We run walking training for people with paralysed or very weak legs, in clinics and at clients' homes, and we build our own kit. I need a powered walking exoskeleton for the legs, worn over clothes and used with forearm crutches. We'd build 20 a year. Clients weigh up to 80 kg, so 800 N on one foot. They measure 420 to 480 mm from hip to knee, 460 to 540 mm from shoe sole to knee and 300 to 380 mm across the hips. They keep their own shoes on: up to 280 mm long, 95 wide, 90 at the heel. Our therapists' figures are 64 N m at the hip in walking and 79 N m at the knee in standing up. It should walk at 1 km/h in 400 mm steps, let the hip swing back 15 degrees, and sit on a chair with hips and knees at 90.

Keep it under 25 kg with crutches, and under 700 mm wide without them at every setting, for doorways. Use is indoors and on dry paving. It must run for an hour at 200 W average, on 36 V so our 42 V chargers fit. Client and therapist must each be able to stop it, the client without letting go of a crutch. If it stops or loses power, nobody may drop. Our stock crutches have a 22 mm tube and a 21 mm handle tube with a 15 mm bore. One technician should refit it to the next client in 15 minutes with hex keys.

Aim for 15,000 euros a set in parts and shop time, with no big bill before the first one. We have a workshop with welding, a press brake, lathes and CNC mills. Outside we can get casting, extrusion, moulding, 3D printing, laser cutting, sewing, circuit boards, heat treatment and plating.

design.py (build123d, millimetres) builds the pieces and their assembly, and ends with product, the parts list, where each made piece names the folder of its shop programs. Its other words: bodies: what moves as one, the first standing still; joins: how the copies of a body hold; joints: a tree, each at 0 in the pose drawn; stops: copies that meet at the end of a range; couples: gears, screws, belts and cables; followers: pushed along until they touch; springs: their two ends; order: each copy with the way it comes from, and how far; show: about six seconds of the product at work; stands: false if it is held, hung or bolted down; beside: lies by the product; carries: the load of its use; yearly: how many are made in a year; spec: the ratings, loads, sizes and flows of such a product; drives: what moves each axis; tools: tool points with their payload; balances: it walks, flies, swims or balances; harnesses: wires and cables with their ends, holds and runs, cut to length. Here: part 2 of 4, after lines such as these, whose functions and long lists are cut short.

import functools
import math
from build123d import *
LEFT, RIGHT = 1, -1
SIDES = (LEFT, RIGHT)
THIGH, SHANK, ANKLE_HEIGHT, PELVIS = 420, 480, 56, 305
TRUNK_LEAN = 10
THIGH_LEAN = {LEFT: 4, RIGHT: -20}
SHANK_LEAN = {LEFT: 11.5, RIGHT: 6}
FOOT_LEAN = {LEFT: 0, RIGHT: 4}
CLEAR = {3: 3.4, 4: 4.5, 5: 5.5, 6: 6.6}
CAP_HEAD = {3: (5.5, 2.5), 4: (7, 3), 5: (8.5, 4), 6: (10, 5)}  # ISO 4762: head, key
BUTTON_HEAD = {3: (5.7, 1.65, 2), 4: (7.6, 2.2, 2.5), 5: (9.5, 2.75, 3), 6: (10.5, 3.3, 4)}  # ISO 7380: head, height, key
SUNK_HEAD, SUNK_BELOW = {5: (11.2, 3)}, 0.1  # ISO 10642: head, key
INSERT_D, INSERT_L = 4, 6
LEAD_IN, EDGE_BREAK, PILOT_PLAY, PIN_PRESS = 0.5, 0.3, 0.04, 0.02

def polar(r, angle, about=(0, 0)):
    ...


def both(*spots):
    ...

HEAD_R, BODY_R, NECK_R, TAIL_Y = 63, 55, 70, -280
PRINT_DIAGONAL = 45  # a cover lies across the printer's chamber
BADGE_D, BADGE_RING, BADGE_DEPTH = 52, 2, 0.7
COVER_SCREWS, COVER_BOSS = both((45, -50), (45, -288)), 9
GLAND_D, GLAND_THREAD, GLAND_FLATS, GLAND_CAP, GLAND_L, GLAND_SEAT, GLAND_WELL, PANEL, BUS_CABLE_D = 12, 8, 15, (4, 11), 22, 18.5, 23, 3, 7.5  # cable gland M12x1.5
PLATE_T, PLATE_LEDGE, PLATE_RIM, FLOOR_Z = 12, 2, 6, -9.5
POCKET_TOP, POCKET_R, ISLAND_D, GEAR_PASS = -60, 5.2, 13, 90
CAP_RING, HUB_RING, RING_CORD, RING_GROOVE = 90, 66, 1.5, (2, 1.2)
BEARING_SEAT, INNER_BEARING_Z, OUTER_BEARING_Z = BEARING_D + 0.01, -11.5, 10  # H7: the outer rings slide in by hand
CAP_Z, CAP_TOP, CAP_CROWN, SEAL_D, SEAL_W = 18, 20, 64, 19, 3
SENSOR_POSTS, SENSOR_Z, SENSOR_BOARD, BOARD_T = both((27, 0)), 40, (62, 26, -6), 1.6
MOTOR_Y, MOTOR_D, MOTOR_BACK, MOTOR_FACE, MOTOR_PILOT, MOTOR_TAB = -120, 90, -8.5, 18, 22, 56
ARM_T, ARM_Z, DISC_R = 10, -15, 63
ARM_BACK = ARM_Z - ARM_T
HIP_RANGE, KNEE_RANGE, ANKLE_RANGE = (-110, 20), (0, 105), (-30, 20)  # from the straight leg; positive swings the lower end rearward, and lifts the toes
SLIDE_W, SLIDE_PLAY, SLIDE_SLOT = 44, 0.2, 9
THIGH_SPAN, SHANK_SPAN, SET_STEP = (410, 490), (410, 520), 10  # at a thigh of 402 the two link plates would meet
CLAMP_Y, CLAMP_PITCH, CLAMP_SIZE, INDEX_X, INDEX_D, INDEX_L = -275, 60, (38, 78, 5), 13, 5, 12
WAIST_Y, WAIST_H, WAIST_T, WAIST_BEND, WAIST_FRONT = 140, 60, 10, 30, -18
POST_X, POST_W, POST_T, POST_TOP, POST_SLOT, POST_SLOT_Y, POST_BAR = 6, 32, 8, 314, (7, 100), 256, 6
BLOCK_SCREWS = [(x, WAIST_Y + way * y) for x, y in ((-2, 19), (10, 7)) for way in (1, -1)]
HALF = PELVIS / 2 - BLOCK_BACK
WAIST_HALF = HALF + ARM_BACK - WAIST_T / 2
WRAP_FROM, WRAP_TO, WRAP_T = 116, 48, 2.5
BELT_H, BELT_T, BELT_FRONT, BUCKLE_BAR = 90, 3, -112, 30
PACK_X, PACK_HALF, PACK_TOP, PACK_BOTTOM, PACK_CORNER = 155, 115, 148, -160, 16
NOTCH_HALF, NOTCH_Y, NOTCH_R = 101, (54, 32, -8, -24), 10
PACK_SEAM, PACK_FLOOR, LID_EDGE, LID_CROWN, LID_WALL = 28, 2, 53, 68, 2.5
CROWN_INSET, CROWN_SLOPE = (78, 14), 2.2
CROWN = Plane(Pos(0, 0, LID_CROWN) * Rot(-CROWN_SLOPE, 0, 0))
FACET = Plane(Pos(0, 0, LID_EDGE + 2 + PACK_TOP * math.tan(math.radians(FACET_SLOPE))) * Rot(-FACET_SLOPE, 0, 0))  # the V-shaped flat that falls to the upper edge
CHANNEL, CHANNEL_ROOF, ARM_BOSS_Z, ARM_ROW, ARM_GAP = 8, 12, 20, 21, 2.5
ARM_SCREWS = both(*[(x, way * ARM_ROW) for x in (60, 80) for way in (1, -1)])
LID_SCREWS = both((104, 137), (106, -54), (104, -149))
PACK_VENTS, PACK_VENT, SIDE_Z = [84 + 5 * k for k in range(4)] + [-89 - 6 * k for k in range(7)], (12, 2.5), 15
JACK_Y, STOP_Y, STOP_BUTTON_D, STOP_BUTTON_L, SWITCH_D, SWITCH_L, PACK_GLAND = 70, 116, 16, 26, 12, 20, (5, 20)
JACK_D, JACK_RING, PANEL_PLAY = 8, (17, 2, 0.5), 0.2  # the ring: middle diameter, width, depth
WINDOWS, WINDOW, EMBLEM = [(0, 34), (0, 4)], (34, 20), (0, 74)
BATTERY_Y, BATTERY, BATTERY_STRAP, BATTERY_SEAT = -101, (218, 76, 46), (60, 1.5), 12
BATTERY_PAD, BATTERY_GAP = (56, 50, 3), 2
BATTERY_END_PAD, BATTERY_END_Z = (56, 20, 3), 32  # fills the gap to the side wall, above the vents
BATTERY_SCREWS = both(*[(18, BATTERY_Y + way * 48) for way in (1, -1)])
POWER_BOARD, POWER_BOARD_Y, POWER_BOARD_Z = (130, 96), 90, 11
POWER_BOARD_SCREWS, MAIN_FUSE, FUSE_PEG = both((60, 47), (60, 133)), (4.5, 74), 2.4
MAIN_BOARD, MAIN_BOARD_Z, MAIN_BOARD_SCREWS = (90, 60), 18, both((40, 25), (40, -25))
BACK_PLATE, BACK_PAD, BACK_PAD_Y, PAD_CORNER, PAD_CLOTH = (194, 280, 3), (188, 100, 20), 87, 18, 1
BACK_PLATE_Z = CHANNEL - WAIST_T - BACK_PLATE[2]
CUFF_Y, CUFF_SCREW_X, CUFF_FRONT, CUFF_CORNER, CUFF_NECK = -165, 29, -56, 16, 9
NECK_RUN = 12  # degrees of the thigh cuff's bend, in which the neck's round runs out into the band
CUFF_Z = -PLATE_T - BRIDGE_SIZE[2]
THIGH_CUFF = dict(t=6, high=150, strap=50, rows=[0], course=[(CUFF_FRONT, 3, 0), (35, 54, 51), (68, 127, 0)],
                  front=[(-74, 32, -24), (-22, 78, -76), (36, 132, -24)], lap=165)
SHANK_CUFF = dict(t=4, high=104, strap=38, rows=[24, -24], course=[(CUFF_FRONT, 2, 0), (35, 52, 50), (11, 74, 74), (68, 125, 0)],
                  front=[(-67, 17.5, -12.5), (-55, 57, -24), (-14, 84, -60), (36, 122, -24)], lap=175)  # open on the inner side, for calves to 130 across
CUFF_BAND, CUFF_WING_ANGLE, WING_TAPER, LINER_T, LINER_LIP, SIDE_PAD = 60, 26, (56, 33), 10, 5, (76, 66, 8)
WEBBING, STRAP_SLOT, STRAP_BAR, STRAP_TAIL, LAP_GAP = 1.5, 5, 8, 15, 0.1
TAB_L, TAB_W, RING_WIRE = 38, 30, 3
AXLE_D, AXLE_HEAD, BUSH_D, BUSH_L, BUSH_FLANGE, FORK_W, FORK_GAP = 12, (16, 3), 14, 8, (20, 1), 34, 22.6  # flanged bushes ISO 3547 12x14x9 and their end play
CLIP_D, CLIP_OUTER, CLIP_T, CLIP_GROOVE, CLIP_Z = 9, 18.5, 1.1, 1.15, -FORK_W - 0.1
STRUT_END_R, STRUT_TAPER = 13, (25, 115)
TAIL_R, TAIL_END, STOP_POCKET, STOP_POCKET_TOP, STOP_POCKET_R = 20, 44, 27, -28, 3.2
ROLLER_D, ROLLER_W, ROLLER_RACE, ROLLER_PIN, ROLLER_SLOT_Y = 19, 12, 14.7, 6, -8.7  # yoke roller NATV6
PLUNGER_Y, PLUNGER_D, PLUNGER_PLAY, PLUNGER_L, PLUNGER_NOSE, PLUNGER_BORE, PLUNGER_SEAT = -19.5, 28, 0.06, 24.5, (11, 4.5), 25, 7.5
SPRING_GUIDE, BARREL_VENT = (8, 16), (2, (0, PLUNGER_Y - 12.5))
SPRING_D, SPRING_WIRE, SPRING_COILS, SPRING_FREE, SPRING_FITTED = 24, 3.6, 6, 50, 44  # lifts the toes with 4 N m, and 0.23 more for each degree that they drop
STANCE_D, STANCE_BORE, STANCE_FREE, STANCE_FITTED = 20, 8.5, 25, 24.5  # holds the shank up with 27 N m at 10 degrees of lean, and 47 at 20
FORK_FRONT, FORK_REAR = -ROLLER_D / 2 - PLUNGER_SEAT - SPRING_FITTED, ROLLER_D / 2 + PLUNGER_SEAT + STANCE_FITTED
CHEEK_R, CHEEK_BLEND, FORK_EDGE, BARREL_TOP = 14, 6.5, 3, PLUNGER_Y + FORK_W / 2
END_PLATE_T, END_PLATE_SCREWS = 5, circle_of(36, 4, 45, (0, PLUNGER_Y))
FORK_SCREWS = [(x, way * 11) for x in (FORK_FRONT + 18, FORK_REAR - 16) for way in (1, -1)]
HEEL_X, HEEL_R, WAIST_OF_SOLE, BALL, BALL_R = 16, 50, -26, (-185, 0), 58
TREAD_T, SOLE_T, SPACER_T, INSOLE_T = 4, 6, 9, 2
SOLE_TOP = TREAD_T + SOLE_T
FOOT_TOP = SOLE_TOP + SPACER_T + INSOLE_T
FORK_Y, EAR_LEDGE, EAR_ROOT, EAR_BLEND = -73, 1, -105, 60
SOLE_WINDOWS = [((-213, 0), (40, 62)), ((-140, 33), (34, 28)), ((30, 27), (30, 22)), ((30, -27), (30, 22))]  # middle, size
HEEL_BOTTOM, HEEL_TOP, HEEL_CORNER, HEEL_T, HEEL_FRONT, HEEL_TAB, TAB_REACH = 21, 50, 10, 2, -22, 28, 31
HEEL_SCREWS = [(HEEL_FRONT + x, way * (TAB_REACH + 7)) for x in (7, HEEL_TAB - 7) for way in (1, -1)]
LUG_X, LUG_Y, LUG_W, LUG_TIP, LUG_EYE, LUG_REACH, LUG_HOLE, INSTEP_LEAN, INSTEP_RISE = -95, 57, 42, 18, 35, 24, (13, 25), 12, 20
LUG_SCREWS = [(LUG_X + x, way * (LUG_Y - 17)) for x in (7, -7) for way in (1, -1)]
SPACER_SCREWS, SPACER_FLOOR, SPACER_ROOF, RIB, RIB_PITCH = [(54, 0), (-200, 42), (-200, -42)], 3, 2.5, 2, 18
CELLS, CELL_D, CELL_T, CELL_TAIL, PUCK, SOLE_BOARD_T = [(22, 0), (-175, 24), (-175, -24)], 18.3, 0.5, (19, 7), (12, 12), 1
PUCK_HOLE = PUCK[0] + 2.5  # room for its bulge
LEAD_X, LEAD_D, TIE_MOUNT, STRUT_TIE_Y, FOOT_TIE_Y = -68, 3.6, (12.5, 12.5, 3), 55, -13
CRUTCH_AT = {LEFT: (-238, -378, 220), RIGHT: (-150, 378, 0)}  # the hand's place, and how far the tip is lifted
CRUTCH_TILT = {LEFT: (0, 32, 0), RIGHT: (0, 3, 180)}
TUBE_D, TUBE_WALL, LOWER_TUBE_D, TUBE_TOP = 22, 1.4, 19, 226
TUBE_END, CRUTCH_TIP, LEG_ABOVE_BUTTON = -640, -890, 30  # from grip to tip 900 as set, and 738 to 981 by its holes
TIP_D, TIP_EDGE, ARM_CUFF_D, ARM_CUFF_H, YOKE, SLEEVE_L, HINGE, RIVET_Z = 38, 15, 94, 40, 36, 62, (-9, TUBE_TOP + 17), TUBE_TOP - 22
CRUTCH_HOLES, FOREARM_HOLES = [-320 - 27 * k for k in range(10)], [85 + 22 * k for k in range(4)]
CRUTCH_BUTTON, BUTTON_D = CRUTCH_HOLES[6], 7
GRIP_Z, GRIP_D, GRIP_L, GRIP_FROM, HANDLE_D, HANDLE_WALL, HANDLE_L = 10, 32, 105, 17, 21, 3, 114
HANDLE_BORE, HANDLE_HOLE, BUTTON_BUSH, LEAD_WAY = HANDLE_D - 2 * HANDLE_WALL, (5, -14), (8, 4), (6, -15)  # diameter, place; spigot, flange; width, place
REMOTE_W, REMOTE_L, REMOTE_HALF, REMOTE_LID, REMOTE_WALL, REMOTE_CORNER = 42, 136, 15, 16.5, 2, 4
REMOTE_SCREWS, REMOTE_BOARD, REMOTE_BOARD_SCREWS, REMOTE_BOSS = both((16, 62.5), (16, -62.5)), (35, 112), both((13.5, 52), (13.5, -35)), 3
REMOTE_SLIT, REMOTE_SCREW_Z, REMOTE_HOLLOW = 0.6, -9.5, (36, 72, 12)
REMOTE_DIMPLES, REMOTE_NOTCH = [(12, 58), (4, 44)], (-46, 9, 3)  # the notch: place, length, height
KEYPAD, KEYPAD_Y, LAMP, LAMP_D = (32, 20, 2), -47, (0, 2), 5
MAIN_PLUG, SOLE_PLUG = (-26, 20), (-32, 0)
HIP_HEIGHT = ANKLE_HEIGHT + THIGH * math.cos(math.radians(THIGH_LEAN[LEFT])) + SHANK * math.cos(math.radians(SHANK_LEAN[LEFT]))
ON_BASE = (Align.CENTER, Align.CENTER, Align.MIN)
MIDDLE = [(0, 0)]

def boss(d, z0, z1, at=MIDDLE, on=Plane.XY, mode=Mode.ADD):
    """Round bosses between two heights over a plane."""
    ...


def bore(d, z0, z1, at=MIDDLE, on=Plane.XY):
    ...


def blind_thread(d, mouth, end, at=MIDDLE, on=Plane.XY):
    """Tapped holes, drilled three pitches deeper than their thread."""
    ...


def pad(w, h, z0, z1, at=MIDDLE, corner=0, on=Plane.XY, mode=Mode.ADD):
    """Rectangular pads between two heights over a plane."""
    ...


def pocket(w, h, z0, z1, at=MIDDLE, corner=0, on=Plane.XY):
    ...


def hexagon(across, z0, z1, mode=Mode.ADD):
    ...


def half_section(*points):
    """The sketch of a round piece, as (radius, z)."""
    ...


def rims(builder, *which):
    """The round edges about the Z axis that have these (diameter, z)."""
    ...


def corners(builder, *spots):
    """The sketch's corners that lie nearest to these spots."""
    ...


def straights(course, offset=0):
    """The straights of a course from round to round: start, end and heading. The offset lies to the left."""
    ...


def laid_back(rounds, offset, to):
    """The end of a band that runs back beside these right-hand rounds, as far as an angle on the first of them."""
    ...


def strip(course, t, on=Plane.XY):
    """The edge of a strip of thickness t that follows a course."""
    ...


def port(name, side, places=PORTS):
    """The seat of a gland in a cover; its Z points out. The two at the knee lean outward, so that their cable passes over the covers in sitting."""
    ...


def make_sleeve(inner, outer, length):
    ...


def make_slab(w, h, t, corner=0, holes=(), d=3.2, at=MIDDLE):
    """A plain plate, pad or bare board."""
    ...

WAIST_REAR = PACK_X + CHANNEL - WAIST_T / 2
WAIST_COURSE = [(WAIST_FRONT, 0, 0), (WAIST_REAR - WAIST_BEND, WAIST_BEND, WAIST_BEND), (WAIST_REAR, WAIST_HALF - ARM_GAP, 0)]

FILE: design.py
WIDTH_HOLES = [(WAIST_HALF - x, way * ARM_ROW) for x in range(SET_STEP, ARM_SCREWS[-2][0] + 1, SET_STEP) for way in (1, -1)]


def make_waist_arm():
    with BuildPart() as arm:
        extrude(strip(WAIST_COURSE, WAIST_T), WAIST_H / 2, both=True)
        bore(CLEAR[6], -WAIST_T, WAIST_T, [(x, y - WAIST_Y) for x, y in BLOCK_SCREWS], Plane.XZ)
        bore(CLEAR[6], WAIST_REAR - WAIST_T, WAIST_REAR + WAIST_T, WIDTH_HOLES, Plane.YZ)
    return arm.part


def make_arm_wrap():
    with BuildPart() as wrap:
        extrude(strip([(WRAP_FROM, 0, 0), WAIST_COURSE[1], (WAIST_REAR, WRAP_TO, 0)], WAIST_T + 2 * WRAP_T), WAIST_H / 2 + WRAP_T, both=True)
        fillet([e for e in wrap.edges().filter_by(Plane.XY) if abs(e.length - WAIST_T - 2 * WRAP_T) > 0.01], WRAP_T)
        extrude(strip(WAIST_COURSE, WAIST_T), WAIST_H / 2, both=True, mode=Mode.SUBTRACT)
    return wrap.part


BELT_BAR = (POST_X - (POST_W - POST_BAR) / 2, -(PELVIS + POST_T) / 2)
BELT_LOOP = math.hypot(POST_BAR, POST_T) / 2 + BELT_T / 2
BUCKLE_LOOP = 3 + BELT_T / 2
BELLY = (-40, BELT_BAR[1] - BELT_LOOP + 76, -76)
BELT_COURSE = [(BELT_BAR[0] - 32, BELT_BAR[1] - 3, 0), (*BELT_BAR, -BELT_LOOP), BELLY,
               (BELT_FRONT, -BUCKLE_BAR, -BUCKLE_LOOP), *laid_back([BELLY], -BELT_T - LAP_GAP, 240)]


def make_band(course, t, high):
    """Webbing or padding of one width."""
    with BuildPart() as band:
        extrude(strip(course, t), high / 2, both=True)
    return band.part


def make_belt_half():
    return make_band(BELT_COURSE, BELT_T, BELT_H)


def make_belt_buckle():
    with BuildPart() as buckle:
        pad(2 * BUCKLE_BAR + 8, BELT_H + 12, -4, 4, corner=4, on=Plane.YZ)
        pocket(20, BELT_H + 2, -4, 4, both((BUCKLE_BAR, 0)), on=Plane.YZ)
        boss(6, -BELT_H / 2 - 1, BELT_H / 2 + 1, [(0, BUCKLE_BAR), (0, -BUCKLE_BAR)])
        pad(32, BELT_H - 20, -7, -4, corner=6, on=Plane.YZ)
    return buckle.part


# ======== Backpack ========

def pack_outline(z, sides=0, ends=0, round_off=0):
    """The backpack's waisted outline, drawn in at its sides and ends."""
    flank = [(PACK_HALF, PACK_BOTTOM + ends), (PACK_HALF, NOTCH_Y[3]), (NOTCH_HALF, NOTCH_Y[2]), (NOTCH_HALF, NOTCH_Y[1]), (PACK_HALF, NOTCH_Y[0]), (PACK_HALF, PACK_TOP - ends)]
    flank = [(x - sides, y) for x, y in flank]
    with BuildSketch(Plane.XY.offset(z), mode=Mode.PRIVATE) as outline:
        Polygon(*flank, *[(-x, y) for x, y in flank[::-1]], align=None)
        fillet(corners(outline, *both(*flank[1:5])), NOTCH_R)
        fillet(corners(outline, *both(flank[0], flank[5])), PACK_CORNER - round_off)
    return outline.sketch


def make_pack_body():
    with BuildPart() as body:
        extrude(pack_outline(0), PACK_SEAM)
        with BuildSketch(mode=Mode.PRIVATE) as room:
            add(pack_outline(0, PANEL, PANEL, PANEL))
            inner = PACK_HALF - PANEL
            (x, top), (middle_x, middle), (_, bottom) = LID_SCREWS[::2]
            with Locations(*both((x + 10, top + 10), (x + 10, bottom - 10))):
                RectangleRounded(32, 32, 6, mode=Mode.SUBTRACT)
            with Locations(*both((PACK_HALF, middle))):
                SlotCenterToCenter(2 * (PACK_HALF - middle_x), 10, mode=Mode.SUBTRACT)
            fillet(corners(room, *both((inner, top - 6), (x - 6, PACK_TOP), (inner, bottom + 6), (x - 6, PACK_BOTTOM), (inner, middle + 5), (inner, middle - 5))), POCKET_R)
        extrude(Pos(0, 0, CHANNEL_ROOF) * room.sketch, PACK_SEAM, mode=Mode.SUBTRACT)
        with BuildSketch(Plane.XY.offset(PACK_FLOOR)) as bays:
            add(room.sketch)
            Rectangle(2 * PACK_HALF, WAIST_H + 14, mode=Mode.SUBTRACT)
            fillet([v for v in bays.vertices() if abs(abs(v.Y) - WAIST_H / 2 - 7) < 0.01], 3.2)
        extrude(amount=PACK_SEAM, mode=Mode.SUBTRACT)
        pocket(2 * PACK_HALF, WAIST_H + SLIDE_PLAY, 0, CHANNEL)
        bore(CLEAR[3], 0, PACK_SEAM, LID_SCREWS)
        # Bosses for the waist arms, the boards and the battery
        boss(13, CHANNEL_ROOF, ARM_BOSS_Z, ARM_SCREWS)
        bore(6, CHANNEL, ARM_BOSS_Z, ARM_SCREWS)
        for d, floor, seat, spots in ((3, CHANNEL_ROOF, MAIN_BOARD_Z, MAIN_BOARD_SCREWS), (3, PACK_FLOOR, POWER_BOARD_Z, POWER_BOARD_SCREWS), (4, PACK_FLOOR, BATTERY_SEAT, BATTERY_SCREWS)):
            boss(2 * d + 1, floor, seat, spots)
            blind_thread(d, seat, seat - 2 * d, spots)
        with BuildSketch(Plane.YZ):
            with Locations(*[(y, SIDE_Z) for y in PACK_VENTS]):
                SlotOverall(*PACK_VENT, rotation=90)
        vents = extrude(amount=PANEL, mode=Mode.PRIVATE)
        with Locations((inner, 0), (-PACK_HALF, 0)):
            add(vents, mode=Mode.SUBTRACT)
        for way in SIDES:
            bore(GLAND_D + PANEL_PLAY, way * NOTCH_HALF, way * (NOTCH_HALF - PANEL), [PACK_GLAND], Plane.YZ)
        bore(JACK_D + PANEL_PLAY, -PACK_HALF, -inner, [(JACK_Y, SIDE_Z)], Plane.YZ)
        ring, wide, deep = JACK_RING
        add(Plane.YZ.offset(-PACK_HALF) * Pos(JACK_Y, SIDE_Z) * make_sleeve(ring - wide, ring + wide, deep), mode=Mode.SUBTRACT)
        bore(SWITCH_D + PANEL_PLAY, inner, PACK_HALF, [(JACK_Y, SIDE_Z)], Plane.YZ)  # main switch
        bore(STOP_BUTTON_D + PANEL_PLAY, inner, PACK_HALF, [(STOP_Y, SIDE_Z)], Plane.YZ)  # stop button
    return body.part


def lid_sections(wall):
    sides, ends = CROWN_INSET
    rows = [(PACK_SEAM, 0, 0), (LID_EDGE - 2 - wall / 3, 0, 0), (LID_EDGE - wall * 2 / 3, 1, 0.5), (LID_EDGE + 1.5 - wall, 3.5, 1.2)]
    return [pack_outline(z, a + wall, b + wall, wall) for z, a, b in rows] + [CROWN * pack_outline(-wall, sides + wall, ends + wall, wall)]


def make_pack_lid():
    w, h = WINDOW
    with BuildPart(mode=Mode.PRIVATE) as room:
        loft(lid_sections(LID_WALL), ruled=True)
        split(bisect_by=FACET.offset(-LID_WALL), keep=Keep.BOTTOM)
        bore(COVER_BOSS, PACK_SEAM, LID_CROWN, LID_SCREWS)
    with BuildPart() as lid:
        loft(lid_sections(0), ruled=True)
        split(bisect_by=FACET, keep=Keep.BOTTOM)
        add(room.part, mode=Mode.SUBTRACT)
        bore(INSERT_D, PACK_SEAM, PACK_SEAM + INSERT_L + 3, LID_SCREWS)
        pocket(w + 0.4, h + 0.4, -1, 1, WINDOWS, 4.2, FACET)
        pocket(w - 6, h - 6, -2 * LID_WALL, 0, WINDOWS, 2, FACET)
        bore(20, -BADGE_DEPTH, 1, [EMBLEM], FACET)
    return lid.part


def make_lamp_window():
    return make_slab(*WINDOW, 1, 4)


def make_power_board():
    with BuildPart() as board:
        pad(*POWER_BOARD, 0, BOARD_T, [(0, POWER_BOARD_Y)], 3)
        bore(3.2, 0, BOARD_T, POWER_BOARD_SCREWS)
        bore(FUSE_PEG, 0, BOARD_T, [MAIN_FUSE])
    return board.part


def make_main_board():
    return make_slab(*MAIN_BOARD, BOARD_T, 3, MAIN_BOARD_SCREWS)


def make_back_plate():
    w, h, t = BACK_PLATE
    with BuildPart() as plate:
        pad(w, h, 0, t, corner=PAD_CORNER + 3)
        pocket(66, 70, 0, t, both((42, BACK_PAD_Y), (42, -BACK_PAD_Y)), 10)
        bore(CLEAR[6], 0, t, ARM_SCREWS)
    return plate.part


def make_back_foam():
    return make_slab(*BACK_PAD, PAD_CORNER)


def cushion(grow):
    w, h, t = BACK_PAD
    with BuildPart(mode=Mode.PRIVATE) as shape:
        pad(w + 2 * grow, h + 2 * grow, 0, 2 * t + grow, corner=PAD_CORNER + grow)
        fillet(shape.edges().group_by(Axis.Z)[-1], 2 + grow)
    return shape.part


def make_pad_cover():
    with BuildPart() as cover:
        add(cushion(PAD_CLOTH))
        add(cushion(0), mode=Mode.SUBTRACT)
    return cover.part


def battery_strap_course():
    t = BATTERY_STRAP[1]
    wall, foot, top, r = BATTERY[1] / 2 + 0.6 + t / 2, BATTERY_SEAT + t / 2, PACK_FLOOR + BATTERY[2] + BATTERY_GAP + t / 2, 1.5 * t
    return [(-wall - 16, foot, 0), (-wall - r, foot + r, r), (r - wall, top - r, -r), (wall - r, top - r, -r), (wall + r, foot + r, r), (wall + 16, foot, 0)]


def make_battery_strap():
    wide, t = BATTERY_STRAP
    with BuildPart() as strap:
        extrude(strip(battery_strap_course(), t), wide / 2, both=True)
        bore(CLEAR[4], 0, -PACK_SEAM, [(y - BATTERY_Y, x) for x, y in BATTERY_SCREWS], Plane.XZ)
    return strap.part


def make_battery_pad():
    return make_slab(*BATTERY_PAD, 3)


def make_battery_end_pad():
    return make_slab(*BATTERY_END_PAD, 3)


def make_battery():
    with BuildPart() as battery:
        Box(*BATTERY, align=ON_BASE)
        fillet(battery.edges().filter_by(Axis.X), 6)
    return battery.part


def make_cable_gland():
    """Its cap nut squeezes a rubber boot onto the cable."""
    with BuildPart() as gland:
        revolve(half_section((0, -GLAND_THREAD), (GLAND_D / 2, -GLAND_THREAD), (GLAND_D / 2, GLAND_CAP[1]), (BUS_CABLE_D / 2 + 1, GLAND_L), (0, GLAND_L)), Axis.Z)
        hexagon(GLAND_FLATS, 0, GLAND_CAP[0] - 1)
        hexagon(GLAND_FLATS, *GLAND_CAP)
        bore(BUS_CABLE_D, -GLAND_THREAD, GLAND_L)
    return gland.part


def make_panel_part(d, length, flange, high):
    """A switch that a nut holds in a wall."""
    with BuildPart() as unit:
        boss(d, -length, 0)
        boss(flange, 0, 2)
        boss(d - 2.5, 2, 2 + high)
    return unit.part


def make_push_switch():
    return make_panel_part(SWITCH_D, SWITCH_L, 14, 1.5)


def make_charge_socket():
    with BuildPart() as socket:
        revolve(half_section((0, -13), (3.25, -13), (3.25, -8), (4, -8), (4, 0), (5, 0), (5, 2), (2.8, 2), (2.8, -9), (1, -9), (1, 1), (0, 1)), Axis.Z)
    return socket.part


def make_stop_button():
    with BuildPart() as button:
        add(make_panel_part(STOP_BUTTON_D, STOP_BUTTON_L, 20, 8))
        boss(29, 10, 19)
        fillet(rims(button, (29, 19)), 5)
    return button.part


# ======== Cuffs and straps ========

def cuff_ends(cuff):
    """Both ends of a cuff: the place, and the heading that leads off it."""
    runs = straights(cuff["course"])
    return (runs[0][0], runs[0][2] + 180), (runs[-1][1], runs[-1][2])


def cuff_face(spot, heading):
    return Plane((*spot, 0), x_dir=(*polar(1, heading), 0), z_dir=(*polar(1, heading - 90), 0))


def taper_wing(lip=0):
    """Behind the thigh the wing falls away from the groin; only the strap goes on round the inner side."""
    (run, fall), top = WING_TAPER, THIGH_CUFF["high"] / 2 + lip
    with BuildSketch(cuff_face(*cuff_ends(THIGH_CUFF)[1]), mode=Mode.PRIVATE) as wedges:
        Polygon((-run, top), (run, top - 2 * fall), (run, top), align=None)
        Polygon((-run, -top), (run, -top), (run, 2 * fall - top), align=None)
    extrude(wedges.sketch, 2 * LINER_T, both=True, mode=Mode.SUBTRACT)


def make_cuff(cuff, band=None):
    t, high = cuff["t"], cuff["high"]
    with BuildPart() as shell:
        extrude(strip(cuff["course"], t), high / 2, both=True)
        if band:
            x, y, r = cuff["course"][1]
            with BuildSketch(Plane.XY.offset(band / 2), Plane.XY.offset(-high / 2)):
                Polygon((x, y), (2 * CUFF_FRONT, y), (2 * CUFF_FRONT, -r), polar(2 * r, CUFF_WING_ANGLE - 90 - NECK_RUN, (x, y)), align=None)
            extrude(amount=(high - band) / 2, mode=Mode.SUBTRACT)
            with BuildSketch(cuff_face(polar(r, CUFF_WING_ANGLE - 90, (x, y)), CUFF_WING_ANGLE)) as shoulders:
                Rectangle(2 * CUFF_CORNER + 2, high + 2)
                RectangleRounded(high, high, CUFF_CORNER, align=(Align.MIN, Align.CENTER), mode=Mode.SUBTRACT)
                Rectangle(high, band, mode=Mode.SUBTRACT)
                fillet(corners(shoulders, (0, band / 2), (0, -band / 2)), CUFF_NECK)
            extrude(amount=2 * t, both=True, mode=Mode.SUBTRACT)
            taper_wing()
        for (end, _), radius in zip(cuff_ends(cuff), (4, 10)):
            fillet([e for e in shell.edges() if abs(e.length - t) < 0.01 and math.dist(end, tuple(e.center())[:2]) < 0.01], radius)
        bore(CLEAR[6], -2 * t, t, both((CUFF_SCREW_X, 0)), Plane.XZ)
        for end, heading in cuff_ends(cuff):
            face = cuff_face(polar(-STRAP_BAR - STRAP_SLOT / 2, heading, end), heading)
            pocket(STRAP_SLOT, cuff["strap"] + 2, -t, t, [(0, z) for z in cuff["rows"]], 1, face)
    return shell.part


def make_thigh_cuff():
    return make_cuff(THIGH_CUFF, CUFF_BAND)


def make_shank_cuff():
    return make_cuff(SHANK_CUFF)


def make_side_pad():
    return make_slab(*SIDE_PAD, 6, both((CUFF_SCREW_X, 0)), 11)


def liner_course(cuff):
    """From beside the side pad to past the cuff's far end."""
    inward = (cuff["t"] + LINER_T) / 2
    rounds = [(x, y, r - inward) for x, y, r in cuff["course"][1:-1]]
    (x, y, r), (end, heading) = rounds[0], cuff_ends(cuff)[1]
    return [(*polar(-3, 15, polar(r, -75, (x, y))), 0), *rounds, (*polar(LINER_LIP, heading, polar(inward, heading + 90, end)), 0)]


def make_thigh_liner():
    with BuildPart() as liner:
        extrude(strip(liner_course(THIGH_CUFF), LINER_T), THIGH_CUFF["high"] / 2 + LINER_LIP, both=True)
        taper_wing(LINER_LIP)
    return liner.part


def make_shank_liner():
    return make_band(liner_course(SHANK_CUFF), LINER_T, SHANK_CUFF["high"] + 2 * LINER_LIP)


def strap_course(cuff):
    """Looped round the bar at each end of the cuff, and led round the front of the leg. Both ends lie back on its outside."""
    r = 1.5 + cuff["t"] / 4 + WEBBING / 2
    sunk = STRAP_BAR - math.sqrt((r - WEBBING / 2) ** 2 - (cuff["t"] / 2) ** 2)
    (near, near_way), (far, far_way) = cuff_ends(cuff)
    first, last = (*polar(-sunk, near_way, near), r), (*polar(-sunk, far_way, far), r)
    x, y, bend = cuff["front"][0]
    outside = WEBBING + LAP_GAP - bend
    edge = (cuff["t"] + WEBBING) / 2
    return [(x - outside, y + STRAP_TAIL, 0), (x, y, outside), (*near, edge), first, *cuff["front"], last, (*far, edge), *laid_back(cuff["front"][1:], WEBBING + LAP_GAP, cuff["lap"])]


def make_thigh_strap():
    return make_band(strap_course(THIGH_CUFF), WEBBING, THIGH_CUFF["strap"])


def make_shank_strap():
    return make_band(strap_course(SHANK_CUFF), WEBBING, SHANK_CUFF["strap"])


TAB_LOOP = (RING_WIRE + WEBBING) / 2
TAB_COURSE = [(-18, WEBBING / 2, 0), (-4, 4 + WEBBING / 2, 4), (TAB_LOOP, TAB_L, -TAB_LOOP), (WEBBING + 0.2, 12, 0)]


def make_pull_tab():
    return make_band(TAB_COURSE, WEBBING, TAB_W)


def make_d_ring():
    half = TAB_W / 2 + RING_WIRE
    with BuildPart() as ring:
        with BuildLine(Plane.YZ) as wire:
            FilletPolyline((0, 0), (0, half), (8, half), radius=2)
            ThreePointArc((8, half), (8 + half, 0), (8, -half))
            FilletPolyline((8, -half), (0, -half), (0, 0), radius=2)
        with BuildSketch():
            Circle(RING_WIRE / 2)
        sweep(path=wire.wire())
    return ring.part


# ======== Ankle and foot ========

def cam_lift(angle):
    """How far the strut's tail swings rearward when the toes are up by this angle."""
    return TAIL_R * math.sin(math.radians(angle))


STOP_WALLS = [cam_lift(end) + math.copysign(STRUT_END_R, end) for end in ANKLE_RANGE]


def make_ankle_bracket():
    base, half, (front, rear) = SOLE_TOP - ANKLE_HEIGHT, FORK_W / 2, STOP_WALLS
    with BuildPart() as bracket:
        with BuildSketch() as outline:
            Polygon((FORK_FRONT, base), (FORK_REAR, base), (FORK_REAR, BARREL_TOP), (FORK_FRONT, BARREL_TOP), align=None)
            Circle(CHEEK_R)
            fillet(corners(outline, *both((CHEEK_R, BARREL_TOP))), CHEEK_BLEND)
        extrude(amount=half, both=True)
        fillet([e for e in bracket.edges().filter_by(Plane.XY) if e.center().Y > BARREL_TOP - 0.01], FORK_EDGE)
        # The tail's flats land on the two end walls of the lower pocket
        pocket(rear - front, FORK_GAP, -CHEEK_R, -STOP_POCKET_TOP, [((front + rear) / 2, 0)], POCKET_R, Plane.XZ)
        pocket(rear - front, STOP_POCKET, -STOP_POCKET_TOP, -base, [((front + rear) / 2, 0)], STOP_POCKET_R, Plane.XZ)
        bore(AXLE_D, -half, half)
        chamfer(rims(bracket, (AXLE_D, half), (AXLE_D, -half)), EDGE_BREAK)
        # A barrel on each side of the tail; with the shank upright both plungers rest on their floors
        for end, way in ((FORK_FRONT, -1), (FORK_REAR, 1)):
            bore(PLUNGER_D, end, way * (ROLLER_D / 2 + PLUNGER_NOSE[1]), [(PLUNGER_Y, 0)], Plane.YZ)
            blind_thread(3, end, end - way * 9, [(y, z) for z, y in END_PLATE_SCREWS], Plane.YZ)
        blind_thread(5, -base, -base - 11.5, FORK_SCREWS, Plane.XZ)
    return bracket.part


def make_end_plate():
    vent, vent_at = BARREL_VENT
    with BuildPart() as plate:
        pad(FORK_W, FORK_W, 0, END_PLATE_T, [(0, PLUNGER_Y)], FORK_EDGE)
        bore(CLEAR[3], 0, END_PLATE_T, END_PLATE_SCREWS)
        bore(SPRING_GUIDE[0] - PIN_PRESS, 0, END_PLATE_T, [(0, PLUNGER_Y)])
        bore(vent, 0, END_PLATE_T, [vent_at])
    return plate.part


def make_ankle_axle():
    (head, high), d, tip = AXLE_HEAD, AXLE_D - PILOT_PLAY, CLIP_Z - 2.6
    with BuildPart() as axle:
        boss(head, 0, high)
        boss(d, CLIP_Z, 0)
        boss(CLIP_D, CLIP_Z - CLIP_GROOVE, CLIP_Z)  # groove for a clip DIN 6799 9
        boss(d, tip, CLIP_Z - CLIP_GROOVE)
        chamfer(rims(axle, (d, tip), (head, high)), LEAD_IN)
    return axle.part


def make_ankle_bush():
    with BuildPart() as bush:
        boss(BUSH_FLANGE[0], 0, BUSH_FLANGE[1])
        boss(BUSH_D, -BUSH_L, 0)
        bore(AXLE_D, -ARM_T, ARM_T)
    return bush.part


def make_plunger(grinding_stock=0):
    """A hardened cup round its spring, with a nose on which the roller runs. Skirt and nose are fitted with lithium grease."""
    (nose, reach), d = PLUNGER_NOSE, PLUNGER_D - PLUNGER_PLAY + 2 * grinding_stock
    with BuildPart() as plunger:
        boss(nose, -grinding_stock, reach)
        boss(d, reach, PLUNGER_L)
        bore(PLUNGER_BORE, PLUNGER_SEAT, PLUNGER_L)
        fillet(rims(plunger, (nose, reach), (PLUNGER_BORE, PLUNGER_SEAT)), LEAD_IN)
        chamfer(rims(plunger, (d, reach), (d, PLUNGER_L), (nose, -grinding_stock)), EDGE_BREAK + grinding_stock)
    return plunger.part


def toes_up(side):
    return SHANK_LEAN[side] - FOOT_LEAN[side]


def make_ankle_spring():
    return make_sleeve(SPRING_D - 2 * SPRING_WIRE, SPRING_D, SPRING_FITTED)


def make_stance_spring(side):
    return make_sleeve(STANCE_BORE, STANCE_D, STANCE_FITTED - cam_lift(toes_up(side)))


def sole_outline(ear):
    outer, inner = straights([(*BALL, BALL_R), (WAIST_OF_SOLE, -HEEL_R, 0)])[0], straights([(WAIST_OF_SOLE, HEEL_R, 0), (*BALL, BALL_R)])[0]
    with BuildSketch(mode=Mode.PRIVATE) as outline:
        with BuildLine():
            Polyline(outer[0], outer[1], (HEEL_X, -HEEL_R))
            ThreePointArc((HEEL_X, -HEEL_R), (HEEL_X + HEEL_R, 0), (HEEL_X, HEEL_R))
            Polyline((HEEL_X, HEEL_R), inner[0], inner[1])
            ThreePointArc(inner[1], polar(BALL_R, 180, BALL), outer[0])
        make_face()
        if ear:  # it runs out forward in a wide blend, through which the forefoot's load reaches the bracket
            edge, front, rear = FORK_Y - FORK_W / 2 - EAR_LEDGE, FORK_FRONT - 3 * EAR_LEDGE, FORK_REAR + 3 * EAR_LEDGE
            Polygon((EAR_ROOT, 0), (EAR_ROOT, -HEEL_R), (front, edge), (rear, edge), (rear, 0), align=None)
            fillet(corners(outline, (EAR_ROOT, -HEEL_R)), EAR_BLEND)
            fillet(corners(outline, (front, edge), (rear, edge), (rear, -HEEL_R)), 5)
    return outline.sketch


SOLE_SCREWS = [(x, FORK_Y + y) for x, y in FORK_SCREWS]
SOLE_THREADS = HEEL_SCREWS + LUG_SCREWS + SPACER_SCREWS


def make_sole_plate(side):
    with BuildPart() as plate:
        extrude(sole_outline(True), SOLE_T, dir=(0, 0, 1))
        with Locations(*[Pos(x, y) * Rot(180, 0, 0) for x, y in SOLE_SCREWS]):
            CounterSinkHole(CLEAR[5] / 2, SUNK_HEAD[5][0] / 2 + SUNK_BELOW, counter_sink_angle=90)
        bore(4, 0, SOLE_T, SOLE_THREADS)
        for middle, size in SOLE_WINDOWS:
            pocket(*size, 0, SOLE_T, [middle], 10)
        if side == RIGHT:
            mirror(about=Plane.XZ, mode=Mode.REPLACE)
    return plate.part


def make_tread():
    with BuildPart() as tread:
        extrude(sole_outline(True), TREAD_T, dir=(0, 0, 1))
    return tread.part

def sole_board_outline(grow):
    (heel, _), (ball, wide), _ = CELLS
    edge = 12 + grow
    with BuildSketch(mode=Mode.PRIVATE) as outline:
        with Locations(((heel + ball) / 2, 0)):
            Rectangle(heel - ball + 2 * edge, 2 * edge)
        with Locations((ball, 0)):
            Rectangle(2 * edge, 2 * (wide + edge))
        fillet(outline.vertices(), 4)
    return outline.sketch


def make_sole_board():
    with BuildPart() as board:
        extrude(sole_board_outline(0), SOLE_BOARD_T)
    return board.part


def make_force_sensor():
    length, wide = CELL_TAIL
    with BuildPart() as sensor:
        boss(CELL_D, 0, CELL_T)
        pad(length, wide, 0, CELL_T, [(length / 2, 0)])
    return sensor.part


def make_sensor_puck():
    """It stands free in its holes, 2.5 above the insole: an empty foot leaves its sensor unloaded, and 110 N tread it flush."""
    return make_pin(*PUCK)


def make_sole_spacer():
    """The hard, ribbed layer that carries the wearer and roofs over board, plug, lead and tabs."""
    with BuildPart() as spacer:
        extrude(sole_outline(False), SPACER_T, dir=(0, 0, 1))
        extrude(sole_board_outline(1), SOLE_BOARD_T + 2, mode=Mode.SUBTRACT)
        pocket(18, 14, 0, SOLE_BOARD_T + 5, [(SOLE_PLUG[0] - 4, 0)], 2)
        pocket(26, 26, 0, SOLE_BOARD_T + 4.5, [(LEAD_X + 10, 0)], 2)
        pocket(LEAD_D + 2, 3 * BALL_R, 0, LEAD_D + 1.5, [(LEAD_X, 0)])
        pocket(HEEL_TAB + 2, 2 * (HEEL_R - TAB_REACH + 1), 0, HEEL_T + 3, [(HEEL_FRONT + HEEL_TAB / 2, way * HEEL_R) for way in SIDES], 1)
        pocket(LUG_W + 2, 2 * (LUG_REACH + 1), 0, HEEL_T + 3, [(LUG_X, way * LUG_Y) for way in SIDES], 1)
        with BuildSketch() as cells:
            add(offset(sole_outline(False), -1.5 * RIB, mode=Mode.PRIVATE))
            add(sole_board_outline(1 + RIB), mode=Mode.SUBTRACT)
            with Locations(((LUG_X - LUG_W / 2 + HEEL_FRONT + HEEL_TAB) / 2, 0)):
                Rectangle(HEEL_FRONT + HEEL_TAB - LUG_X + LUG_W / 2 + 2 + 2 * RIB, 3 * BALL_R, mode=Mode.SUBTRACT)
            with Locations(*SPACER_SCREWS):
                Circle(6.5, mode=Mode.SUBTRACT)
            with Locations(CELLS[1]), GridLocations(RIB_PITCH, 0, 27, 1):
                Rectangle(RIB, 4 * BALL_R, mode=Mode.SUBTRACT)
        extrude([cell for cell in cells.faces() if cell.area > 50], SPACER_T - SPACER_ROOF, dir=(0, 0, 1), mode=Mode.SUBTRACT)
        bore(PUCK_HOLE, 0, SPACER_T, CELLS)
        bore(CLEAR[4], 0, SPACER_T, SPACER_SCREWS)
        bore(8.5, SPACER_FLOOR, SPACER_T, SPACER_SCREWS)
    return spacer.part


def make_insole():
    with BuildPart() as insole:
        extrude(sole_outline(False), INSOLE_T, dir=(0, 0, 1))
        bore(8.5, 0, INSOLE_T, SPACER_SCREWS)
        bore(PUCK_HOLE, 0, INSOLE_T, CELLS)
    return insole.part


HEEL_MIDDLE = HEEL_R + 0.5 + HEEL_T / 2
HEEL_COURSE = [(HEEL_FRONT, -HEEL_MIDDLE, 0), (HEEL_X, 0, HEEL_MIDDLE), (HEEL_FRONT, HEEL_MIDDLE, 0)]


def foot_tab(reach, wall, top):
    """A tab that lies on the sole plate and turns up at its edge."""
    r = 1.5 * HEEL_T
    return [(reach, SOLE_TOP + HEEL_T / 2, 0), (wall - r, SOLE_TOP + HEEL_T / 2 + r, r), (wall, top, 0)]


def make_heel_band():
    with BuildPart() as band:
        extrude(strip(HEEL_COURSE, HEEL_T, Plane.XY.offset(HEEL_BOTTOM)), HEEL_TOP - HEEL_BOTTOM, dir=(0, 0, 1))
        fillet(band.edges().filter_by(Axis.Y).group_by(Axis.Z)[-1], HEEL_CORNER)
        tab = extrude(strip(foot_tab(TAB_REACH, HEEL_MIDDLE, HEEL_BOTTOM), HEEL_T, Plane.YZ.offset(HEEL_FRONT)), HEEL_TAB, dir=(1, 0, 0))
        mirror(tab, Plane.XZ)
        bore(CLEAR[4], 0, FOOT_TOP, HEEL_SCREWS)
    return band.part


LUG_COURSE = foot_tab(LUG_Y - LUG_REACH, LUG_Y - HEEL_T / 2, LUG_EYE + 9)


def make_strap_lug():
    top, (hole_x, hole_z) = LUG_COURSE[-1][1], LUG_HOLE
    with BuildPart() as lug:
        extrude(strip(LUG_COURSE, HEEL_T), LUG_W / 2, both=True)
        with BuildSketch(Plane.ZY) as face:
            flank = [(LUG_W / 2, 0), (LUG_W / 2, hole_z + 2), (LUG_TIP / 2, top)]
            Polygon(*flank, *[(-x, y) for x, y in flank[::-1]], align=None)
            fillet(corners(face, *both(*flank[1:])), 8)
        extrude(amount=2 * LUG_Y, both=True, mode=Mode.INTERSECT)
        bore(CLEAR[4], 0, LUG_Y, [(LUG_EYE, 0)], Plane.YZ)
        bore(3, 0, LUG_Y, [(hole_z, way * hole_x) for way in SIDES], Plane.YZ)
        bore(CLEAR[4], 0, -FOOT_TOP, [(y, x - LUG_X) for x, y in LUG_SCREWS[::2]], Plane.XZ)
    return lug.part


def make_instep_strap():
    """Ratchet binding: a ladder strap at each lug, and a wide, slotted saddle over the instep."""
    r = LUG_Y + 1.25
    with BuildPart() as strap:
        extrude(strip([(r, -8, 0), (0, INSTEP_RISE, r), (-r, -8, 0)], 2.5), 9, both=True)
        with BuildSketch(Plane.XZ):
            SlotOverall(2 * LUG_Y + 14, 46)
            with GridLocations(0, 29, 1, 2):
                SlotOverall(LUG_Y + 15, 5, mode=Mode.SUBTRACT)
        plan = extrude(amount=-2 * r, mode=Mode.PRIVATE)
        saddle = extrude(strip([(r + 0.5, INSTEP_RISE - 2, 0), (0, INSTEP_RISE, r + 0.5), (-r - 0.5, INSTEP_RISE - 2, 0)], 4.5), 24, both=True, mode=Mode.PRIVATE)
        add(saddle & plan)
        with Locations(*both(*[(r + 1.25, y) for y in (8, 11, 14)])):
            Box(1.6, 1.6, 14, rotation=(0, 0, 45))
        bore(CLEAR[4], -2 * r, 2 * r, on=Plane.YZ)
    return strap.part


def make_ratchet_buckle():
    face = Plane.YZ.offset(LUG_Y + 4)
    with BuildPart() as buckle:
        pad(34, 24, 0, 9, [(INSTEP_RISE + 12, 0)], 4, face)
        pocket(34, 18, 2, 9, [(INSTEP_RISE + 12, 0)], on=face)
        boss(7, -9, 9, [(LUG_Y + 10, INSTEP_RISE + 20)])
        pad(38, 15, 8, 11, [(INSTEP_RISE + 4, 0)], 6, face)
    return buckle.part


# ======== Crutch and remote ========

def make_crutch_tube():
    """The upper tube with the handle that its maker welds on; the forearm's setting is drawn as one tube with it."""
    with BuildPart() as tube:
        boss(HANDLE_D, 0, -HANDLE_L, [(0, GRIP_Z)], Plane.XZ)
        boss(TUBE_D, TUBE_END, TUBE_TOP)
        bore(HANDLE_BORE, -TUBE_D / 2, -HANDLE_L, [(0, GRIP_Z)], Plane.XZ)
        bore(HANDLE_HOLE[0], -HANDLE_D, 0, [(-HANDLE_HOLE[1], GRIP_Z)], Plane.YZ)  # the weld's vent, by which the thumb button's lead leaves
        bore(TUBE_D - 2 * TUBE_WALL, TUBE_END, TUBE_TOP)
        bore(BUTTON_D, 0, TUBE_D, [(0, z) for z in CRUTCH_HOLES], Plane.XZ)
        bore(BUTTON_D, 0, TUBE_D, [(0, z) for z in FOREARM_HOLES], Plane.YZ)
    return tube.part


def make_crutch_leg():
    with BuildPart() as leg:
        boss(LOWER_TUBE_D, CRUTCH_TIP + 16, CRUTCH_BUTTON + LEG_ABOVE_BUTTON)
        bore(BUTTON_D, 0, TUBE_D, [(0, CRUTCH_BUTTON)], Plane.XZ)
        bore(LOWER_TUBE_D - 2 * TUBE_WALL, CRUTCH_TIP, 0)
    return leg.part


def make_crutch_tip():
    with BuildPart() as tip:
        revolve(half_section((0, 0), (TIP_D / 2, 0), (TIP_D / 2, 18), (13, 55), (LOWER_TUBE_D / 2, 55), (LOWER_TUBE_D / 2, 16), (0, 16)), Axis.Z)
        fillet(rims(tip, (TIP_D, 0)), TIP_EDGE)
    return tip.part


def make_crutch_cuff():
    """A sleeve on the tube, and a square yoke that is faired into the open ring."""
    low, centre = TUBE_TOP - 5, (0, ARM_CUFF_D / 2 + 8)
    flank = straights([(YOKE / 2, 0, 0), (*centre, ARM_CUFF_D / 2 - 0.5)])[0][1]
    with BuildPart() as cuff:
        with BuildSketch(Plane.XY.offset(low)) as plan:
            side = [(YOKE / 2, -YOKE / 2), (YOKE / 2, 0), flank]
            Polygon(*side, *[(-x, y) for x, y in side[::-1]], align=None)
            fillet(corners(plan, *both(*side[:2])), 3)
            with Locations(centre):
                Circle(ARM_CUFF_D / 2)
        extrude(amount=ARM_CUFF_H)
        pad(TUBE_D + 8, TUBE_D + 8, TUBE_TOP - SLEEVE_L, low, corner=10)
        bore(ARM_CUFF_D - 8, low, low + ARM_CUFF_H, [centre])
        pocket(36, 30, low, low + ARM_CUFF_H, [(0, ARM_CUFF_D + 5)])
        bore(5, -YOKE, YOKE, [HINGE], Plane.YZ)
        bore(4, 0, YOKE, [(0, RIVET_Z)], Plane.XZ)
        bore(TUBE_D, TUBE_TOP - SLEEVE_L, TUBE_TOP)
    return cuff.part


def make_hinge_screw():
    with BuildPart() as screw:
        add(make_button_screw(5, YOKE))
        boss(9, -YOKE - 2, -YOKE)
    return screw.part


def make_cuff_rivet():
    with BuildPart() as rivet:
        revolve(half_section((1, -4), (2, -4), (2, 0), (4, 0), (3, 1), (1, 1.3)), Axis.Z)
    return rivet.part


def make_crutch_grip():
    """The crutch's own rubber sleeve, pushed over its handle."""
    with BuildPart() as grip:
        boss(GRIP_D, 0, GRIP_L)
        boss(GRIP_D + 8, GRIP_L - 10, GRIP_L)
        fillet(rims(grip, (GRIP_D + 8, GRIP_L)), 6)
        bore(HANDLE_D, 0, GRIP_L)
    return grip.part


def make_button_bush():
    """It takes the place of the handle's end plug, and holds the stop button under the thumb, just inside the grip's rim."""
    (spigot, flange), d = BUTTON_BUSH, HANDLE_BORE - 0.1
    with BuildPart() as bush:
        boss(d, -spigot, 0)
        boss(HANDLE_D - 1, 0, flange)
        chamfer(rims(bush, (d, -spigot)), LEAD_IN)
        bore(SWITCH_D, -spigot, flange)
    return bush.part


def tube_seat():
    """A saddle at each end of the remote, and a hollow between them."""
    wide, length, deep = REMOTE_HOLLOW
    bore(TUBE_D, -REMOTE_L, REMOTE_L, on=Plane.XZ)
    pocket(wide, length, -deep, deep, [(0, GRIP_Z)], 3)


def make_remote_body():
    """With the clamp it makes a split housing, which the lid's screws draw shut on the tube. It carries none of the wearer's weight."""
    with BuildPart() as body:
        pad(REMOTE_W, REMOTE_L, REMOTE_SLIT / 2, REMOTE_HALF, corner=REMOTE_CORNER)
        tube_seat()
        boss(6.5, REMOTE_HALF, REMOTE_HALF + REMOTE_BOSS, REMOTE_BOARD_SCREWS)
        bore(2.3, REMOTE_HALF - 7, REMOTE_HALF + REMOTE_BOSS, REMOTE_BOARD_SCREWS)
        bore(CLEAR[3], 0, REMOTE_HALF, REMOTE_SCREWS)
        bore(LEAD_WAY[0] - 1, 0, REMOTE_HALF, [(LEAD_WAY[1], GRIP_Z)])
    return body.part


def make_remote_clamp():
    with BuildPart() as clamp:
        pad(REMOTE_W, REMOTE_L, -REMOTE_HALF, -REMOTE_SLIT / 2, corner=REMOTE_CORNER)
        fillet(clamp.edges().group_by(Axis.Z)[0], 1.5)
        tube_seat()
        bore(HANDLE_D + 7, -REMOTE_HALF, 0, [(0, GRIP_Z)])  # clears the handle's weld
        bore(CLEAR[3], -REMOTE_HALF, 0, REMOTE_SCREWS)
        bore(6.2, -REMOTE_HALF, REMOTE_SCREW_Z, REMOTE_SCREWS)
    return clamp.part


def make_remote_lid():
    (w, h, t), (notch_y, notch_l, notch_h) = KEYPAD, REMOTE_NOTCH
    with BuildPart() as lid:
        pad(REMOTE_W, REMOTE_L, 0, REMOTE_LID, corner=REMOTE_CORNER)
        fillet(lid.edges().group_by(Axis.Z)[-1], 2)
        pocket(REMOTE_W - 2 * REMOTE_WALL, REMOTE_BOARD[1] + 3, 0, REMOTE_LID - t - 1.2, corner=2)
        bore(INSERT_D, 0, INSERT_L + 3, REMOTE_SCREWS)
        pocket(w + 0.4, h + 0.4, REMOTE_LID - t, REMOTE_LID, [(0, KEYPAD_Y)], 2.2)
        pocket(w - 6, h - 6, 0, REMOTE_LID, [(0, KEYPAD_Y)], 2)
        bore(LAMP_D + 0.1, 0, REMOTE_LID, [LAMP])
        bore(3, REMOTE_LID - 1, REMOTE_LID, REMOTE_DIMPLES)
        pocket(REMOTE_WALL, notch_l, 0, notch_h, [(REMOTE_W / 2, notch_y)])
    return lid.part


def make_remote_board():
    wide, x = LEAD_WAY
    with BuildPart() as board:
        pad(*REMOTE_BOARD, 0, BOARD_T, corner=3)
        bore(3.2, 0, BOARD_T, REMOTE_BOARD_SCREWS)
        pocket(2 * wide, wide, 0, BOARD_T, [(x - wide / 2, GRIP_Z)], 2)
    return board.part


def make_keypad():
    return make_slab(*KEYPAD, 2)


# ======== Standard parts ========

def make_cap_screw(d, length):
    head, key = CAP_HEAD[d]
    with BuildPart() as screw:
        boss(d, -length, 0)
        boss(head, 0, d)
        hexagon(key, d / 2, d, Mode.SUBTRACT)
    return screw.part


def make_button_screw(d, length):
    head, high, key = BUTTON_HEAD[d]
    with BuildPart() as screw:
        revolve(half_section((0, -length), (d / 2, -length), (d / 2, 0), (head / 2, 0), (head / 2, high / 6), (head * 0.4, high * 0.6), (head / 4, high), (0, high)), Axis.Z)
        hexagon(key, high / 3, high, Mode.SUBTRACT)
    return screw.part


def make_sunk_screw(d, length):
    head, key = SUNK_HEAD[d]
    with BuildPart() as screw:
        revolve(half_section((0, -length), (d / 2, -length), (d / 2, (d - head) / 2), (head / 2, 0), (0, 0)), Axis.Z)
        hexagon(key, -0.4 * d, 0, Mode.SUBTRACT)
    return screw.part


def make_set_screw(d, length):
    with BuildPart() as screw:
        boss(d, -length, 0)
        chamfer(rims(screw, (d, -length)), LEAD_IN)
        hexagon(d / 2, -d / 2, 0, Mode.SUBTRACT)
    return screw.part


def make_tapping_screw():
    with BuildPart() as screw:
        revolve(half_section((0, -9.5), (0.3, -9.5), (1.45, -7.2), (1.45, 0), (2.75, 0), (2.75, 1.4), (1.8, 2.4), (0, 2.4)), Axis.Z)
        pocket(3, 0.7, 1.1, 2.4)
        pocket(0.7, 3, 1.1, 2.4)
    return screw.part


def make_nut(d, across, high):
    with BuildPart() as nut:
        hexagon(across, 0, high)
        bore(d, 0, high)
    return nut.part


def make_pin(d, length, edge=0):
    with BuildPart() as pin:
        boss(d, 0, length)
        if edge:
            chamfer(rims(pin, (d, 0), (d, length)), edge)
    return pin.part


def make_insert():
    with BuildPart() as insert:
        boss(INSERT_D, -INSERT_L, 0)
        bore(3, -INSERT_L, 0)
    return insert.part


def make_standoff():
    with BuildPart() as standoff:
        hexagon(5.5, 0, SENSOR_Z - CAP_TOP)
        boss(3, -5, 0)
        bore(3, SENSOR_Z - CAP_TOP - 7, SENSOR_Z - CAP_TOP)
    return standoff.part


def make_tie_mount():
    w, h, t = TIE_MOUNT
    with BuildPart() as mount:
        pad(w, h, 0, 1, corner=1)
        pad(4, 7, 1, t)
        pocket(4, 3, 1, t - 0.8)
    return mount.part


def make_grommet():
    with BuildPart() as grommet:
        boss(LEAD_D + 1.4, -PLATE_RIM / 2, PLATE_RIM / 2)
        for way in SIDES:
            boss(LEAD_D + 3.4, way * PLATE_RIM / 2, way * (PLATE_RIM / 2 + 1))
        bore(LEAD_D - 0.2, -PLATE_RIM, PLATE_RIM)
    return grommet.part


def make_o_ring(inner):
    with BuildPart() as ring:
        Torus((inner + RING_CORD) / 2, RING_CORD / 2)
    return ring.part


def make_e_clip():
    with BuildPart() as clip:
        boss(CLIP_OUTER, 0, CLIP_T)
        bore(CLIP_D, 0, CLIP_T)
        pocket(CLIP_OUTER, 7.6, 0, CLIP_T, [(CLIP_OUTER / 2, 0)])
    return clip.part


# ======== Where everything stands ========

OVER, UPRIGHT = Rot(180, 0, 0), Rot(0, 0, -PRINT_DIAGONAL)


def link_frame(side, lean):
    x, z = polar(side, lean)
    return Plane((0, -side * HALF, HIP_HEIGHT), x_dir=(x, 0, z), z_dir=(0, -side, 0)).location


def either_way(link, side, z, t):
    """A flat piece from z to z + t of a link; on the right it is turned over, so that its X still points rearward."""
    return link * Pos(0, 0, z) if side == LEFT else link * Pos(0, 0, z + t) * Rot(0, 180, 0)


def spots(frames, at, z, turn=Rot()):
    return [frame * Pos(x, y, z) * turn for frame in frames for x, y in at]


def layers(z, t):
    return [FEET[LEFT] * Pos(0, 0, z), FEET[RIGHT] * Pos(0, 0, z + t) * OVER]


def pack_wall(side, x, y, z):
    return PACK * Pos(-side * x, y, z) * Rot(0, -side * 90, 0) * Rot(0, 0, 90)


def crutch_frame(side):
    (x, y, lifted), (up, across) = CRUTCH_AT[side], polar(1, CRUTCH_TILT[side][1])
    return Pos(x, y, lifted + TIP_EDGE - (CRUTCH_TIP + TIP_EDGE) * up + (TIP_D / 2 - TIP_EDGE) * across) * Rot(*CRUTCH_TILT[side])


def tab_frame():
    start, end, heading = straights(strap_course(SHANK_CUFF), 1.5 * WEBBING + LAP_GAP)[5]
    return Pos(*polar(0.6 * math.dist(start, end), heading, start)) * Rot(0, 0, heading)


WAIST = Pos(0, 0, HIP_HEIGHT) * Rot(0, -TRUNK_LEAN, 0)
PACK = WAIST * Pos(PACK_X, 0, WAIST_Y) * Plane.YZ.location
HIPS = {s: link_frame(s, TRUNK_LEAN) for s in SIDES}
THIGHS = {s: link_frame(s, THIGH_LEAN[s]) for s in SIDES}
KNEES = {s: THIGHS[s] * Pos(0, -THIGH) for s in SIDES}
SHANKS = {s: KNEES[s] * Rot(0, 0, s * (SHANK_LEAN[s] - THIGH_LEAN[s])) for s in SIDES}
STRUTS = {s: either_way(SHANKS[s] * Pos(0, -SHANK), s, ARM_BACK, ARM_T) for s in SIDES}
ANKLES = {s: STRUTS[s] * Pos(0, 0, ARM_T / 2) * Rot(0, 0, -toes_up(s)) for s in SIDES}
AXLES = {s: either_way(ANKLES[s], s, 0, 0) * Pos(0, 0, FORK_W / 2) for s in SIDES}
ROLLERS = {s: STRUTS[s] * Pos(0, -TAIL_R, ARM_T / 2) for s in SIDES}
BARRELS = {s: [ANKLES[s] * Rot(0, turn, 0) for turn in (-90, 90)] for s in SIDES}  # front and rear; Z leads away from the tail
BARREL_ENDS = [barrel * Pos(0, 0, abs(end)) for s in SIDES for barrel, end in zip(BARRELS[s], (FORK_FRONT, FORK_REAR))]
PLUNGERS = {s: [barrel * Pos(0, PLUNGER_Y, ROLLER_D / 2 + lift) for barrel, lift in zip(BARRELS[s], (0, cam_lift(toes_up(s))))] for s in SIDES}
FEET = {s: ANKLES[s] * Pos(0, -ANKLE_HEIGHT, s * FORK_Y) * Rot(-90, 0, 0) for s in SIDES}
DRIVES = [(s, links[s]) for s in SIDES for links in (THIGHS, SHANKS)]  # left hip, left knee, right hip, right knee
MODULES = [link for _, link in DRIVES]
OUTPUTS = [arms[s] for s in SIDES for arms in (HIPS, KNEES)]
MOTORS = [link * Pos(0, MOTOR_Y) for link in MODULES]
PULLEYS = [frame for pair in zip(MODULES, MOTORS) for frame in pair]
CLAMPS = [either_way(link * Pos(0, CLAMP_Y), s, ARM_BACK - CLAMP_SIZE[2], CLAMP_SIZE[2]) for s, link in DRIVES]
CUFFS = [link * Plane((0, CUFF_Y, CUFF_Z), x_dir=(s, 0, 0), z_dir=(0, s, 0)).location for s, link in DRIVES]
CUFF_FACES = [link * Pos(0, CUFF_Y, CUFF_Z - cuff["t"]) * OVER for link, cuff in zip(MODULES, 2 * [THIGH_CUFF, SHANK_CUFF])]
SHANK_STRAPS = [cuff * Pos(0, 0, z) for cuff in CUFFS[1::2] for z in SHANK_CUFF["rows"]]
INSTEPS = [FEET[s] * Pos(LUG_X, 0, LUG_EYE) * Rot(0, -INSTEP_LEAN, 0) * Rot(0, 0, 90 + 90 * s) * Plane.YZ.location for s in SIDES]
GLANDS = [seat for s in SIDES for seat in (pack_wall(s, NOTCH_HALF, *PACK_GLAND), THIGHS[s] * port("top", s).location, THIGHS[s] * port("tail", s).location, SHANKS[s] * port("flank", s).location)]
JACK, SWITCH, STOP_BUTTON = pack_wall(LEFT, PACK_HALF, JACK_Y, SIDE_Z), pack_wall(RIGHT, PACK_HALF, JACK_Y, SIDE_Z), pack_wall(RIGHT, PACK_HALF, STOP_Y, SIDE_Z)
BATTERY_ENDS = [pack_wall(s, BATTERY[0] / 2, BATTERY_Y, BATTERY_END_Z) for s in SIDES]
BEHIND_PANEL = Pos(0, 0, -PANEL) * OVER
BACK_PADS = spots([PACK], [(0, BACK_PAD_Y), (0, -BACK_PAD_Y)], BACK_PLATE_Z, OVER)
CRUTCHES = [crutch_frame(s) for s in SIDES]
REMOTES = [crutch * Plane.XZ.location for crutch in CRUTCHES]
REMOTE_BOARD_Z = REMOTE_HALF + REMOTE_BOSS
HANDLE_ENDS = spots(REMOTES, [(0, GRIP_Z)], -HANDLE_L, OVER)
THUMB_BUTTONS = spots(HANDLE_ENDS, MIDDLE, BUTTON_BUSH[1])
WAIST_ARMS = [WAIST * Pos(0, 0, WAIST_Y) * turn * Pos(0, -WAIST_HALF) for turn in (Rot(), OVER)]
BEARINGS = [link * Pos(0, 0, z) for link in MODULES for z in (INNER_BEARING_Z, OUTER_BEARING_Z)]
TIE_MOUNTS = [seat for s, front in zip(SIDES, BARREL_ENDS[::2]) for seat in (front * Pos(0, FOOT_TIE_Y, END_PLATE_T) * Rot(0, 0, 180), SHANKS[s] * Pos(0, STRUT_TIE_Y - SHANK, ARM_BACK) * OVER)]
GROMMETS = spots(SHANKS.values(), [(0, TAIL_Y - BODY_R - PLATE_LEDGE + PLATE_RIM / 2)], -(LEAD_D + 1) / 2, Rot(-90, 0, 0))
INSTEP_EYES = [instep * Rot(0, turn, 0) for instep in INSTEPS for turn in (90, -90)]

if __name__ == "__main__":
    def each(piece, places):
        return [place * piece for place in places]

    assembly = Compound(children=[
        PACK * make_pack_body(),  # Backpack body-1
        PACK * make_pack_lid(),  # Backpack lid-1
        *each(make_insert(), spots([PACK], LID_SCREWS, PACK_SEAM, OVER)),  # Lid insert
        *each(make_cap_screw(3, 35), spots([PACK], LID_SCREWS, 0, OVER)),  # Lid screw
        *each(make_lamp_window(), spots([PACK * FACET.location], WINDOWS, -1)),  # Lamp window
        PACK * Pos(0, BATTERY_Y, PACK_FLOOR) * make_battery(),  # Battery-1
        PACK * Pos(0, BATTERY_Y, PACK_FLOOR + BATTERY[2]) * make_battery_pad(),  # Battery pad-1
        *each(make_battery_end_pad(), BATTERY_ENDS),  # Battery end pad
        PACK * Pos(0, BATTERY_Y) * Plane.YZ.location * make_battery_strap(),  # Battery strap-1
        *each(make_button_screw(4, 8), spots([PACK], BATTERY_SCREWS, BATTERY_SEAT + BATTERY_STRAP[1])),  # Battery screw
        PACK * Pos(0, 0, POWER_BOARD_Z) * make_power_board(),  # Power board-1
        PACK * Pos(0, 0, MAIN_BOARD_Z) * make_main_board(),  # Main board-1
        *each(make_button_screw(3, 6), spots([PACK], POWER_BOARD_SCREWS, POWER_BOARD_Z + BOARD_T) + spots([PACK], MAIN_BOARD_SCREWS, MAIN_BOARD_Z + BOARD_T)),  # Pack board screw
        JACK * make_charge_socket(),  # Charge socket-1
        JACK * BEHIND_PANEL * make_nut(JACK_D, 10, 2),  # Charge socket nut-1
        SWITCH * make_push_switch(),  # Main switch-1
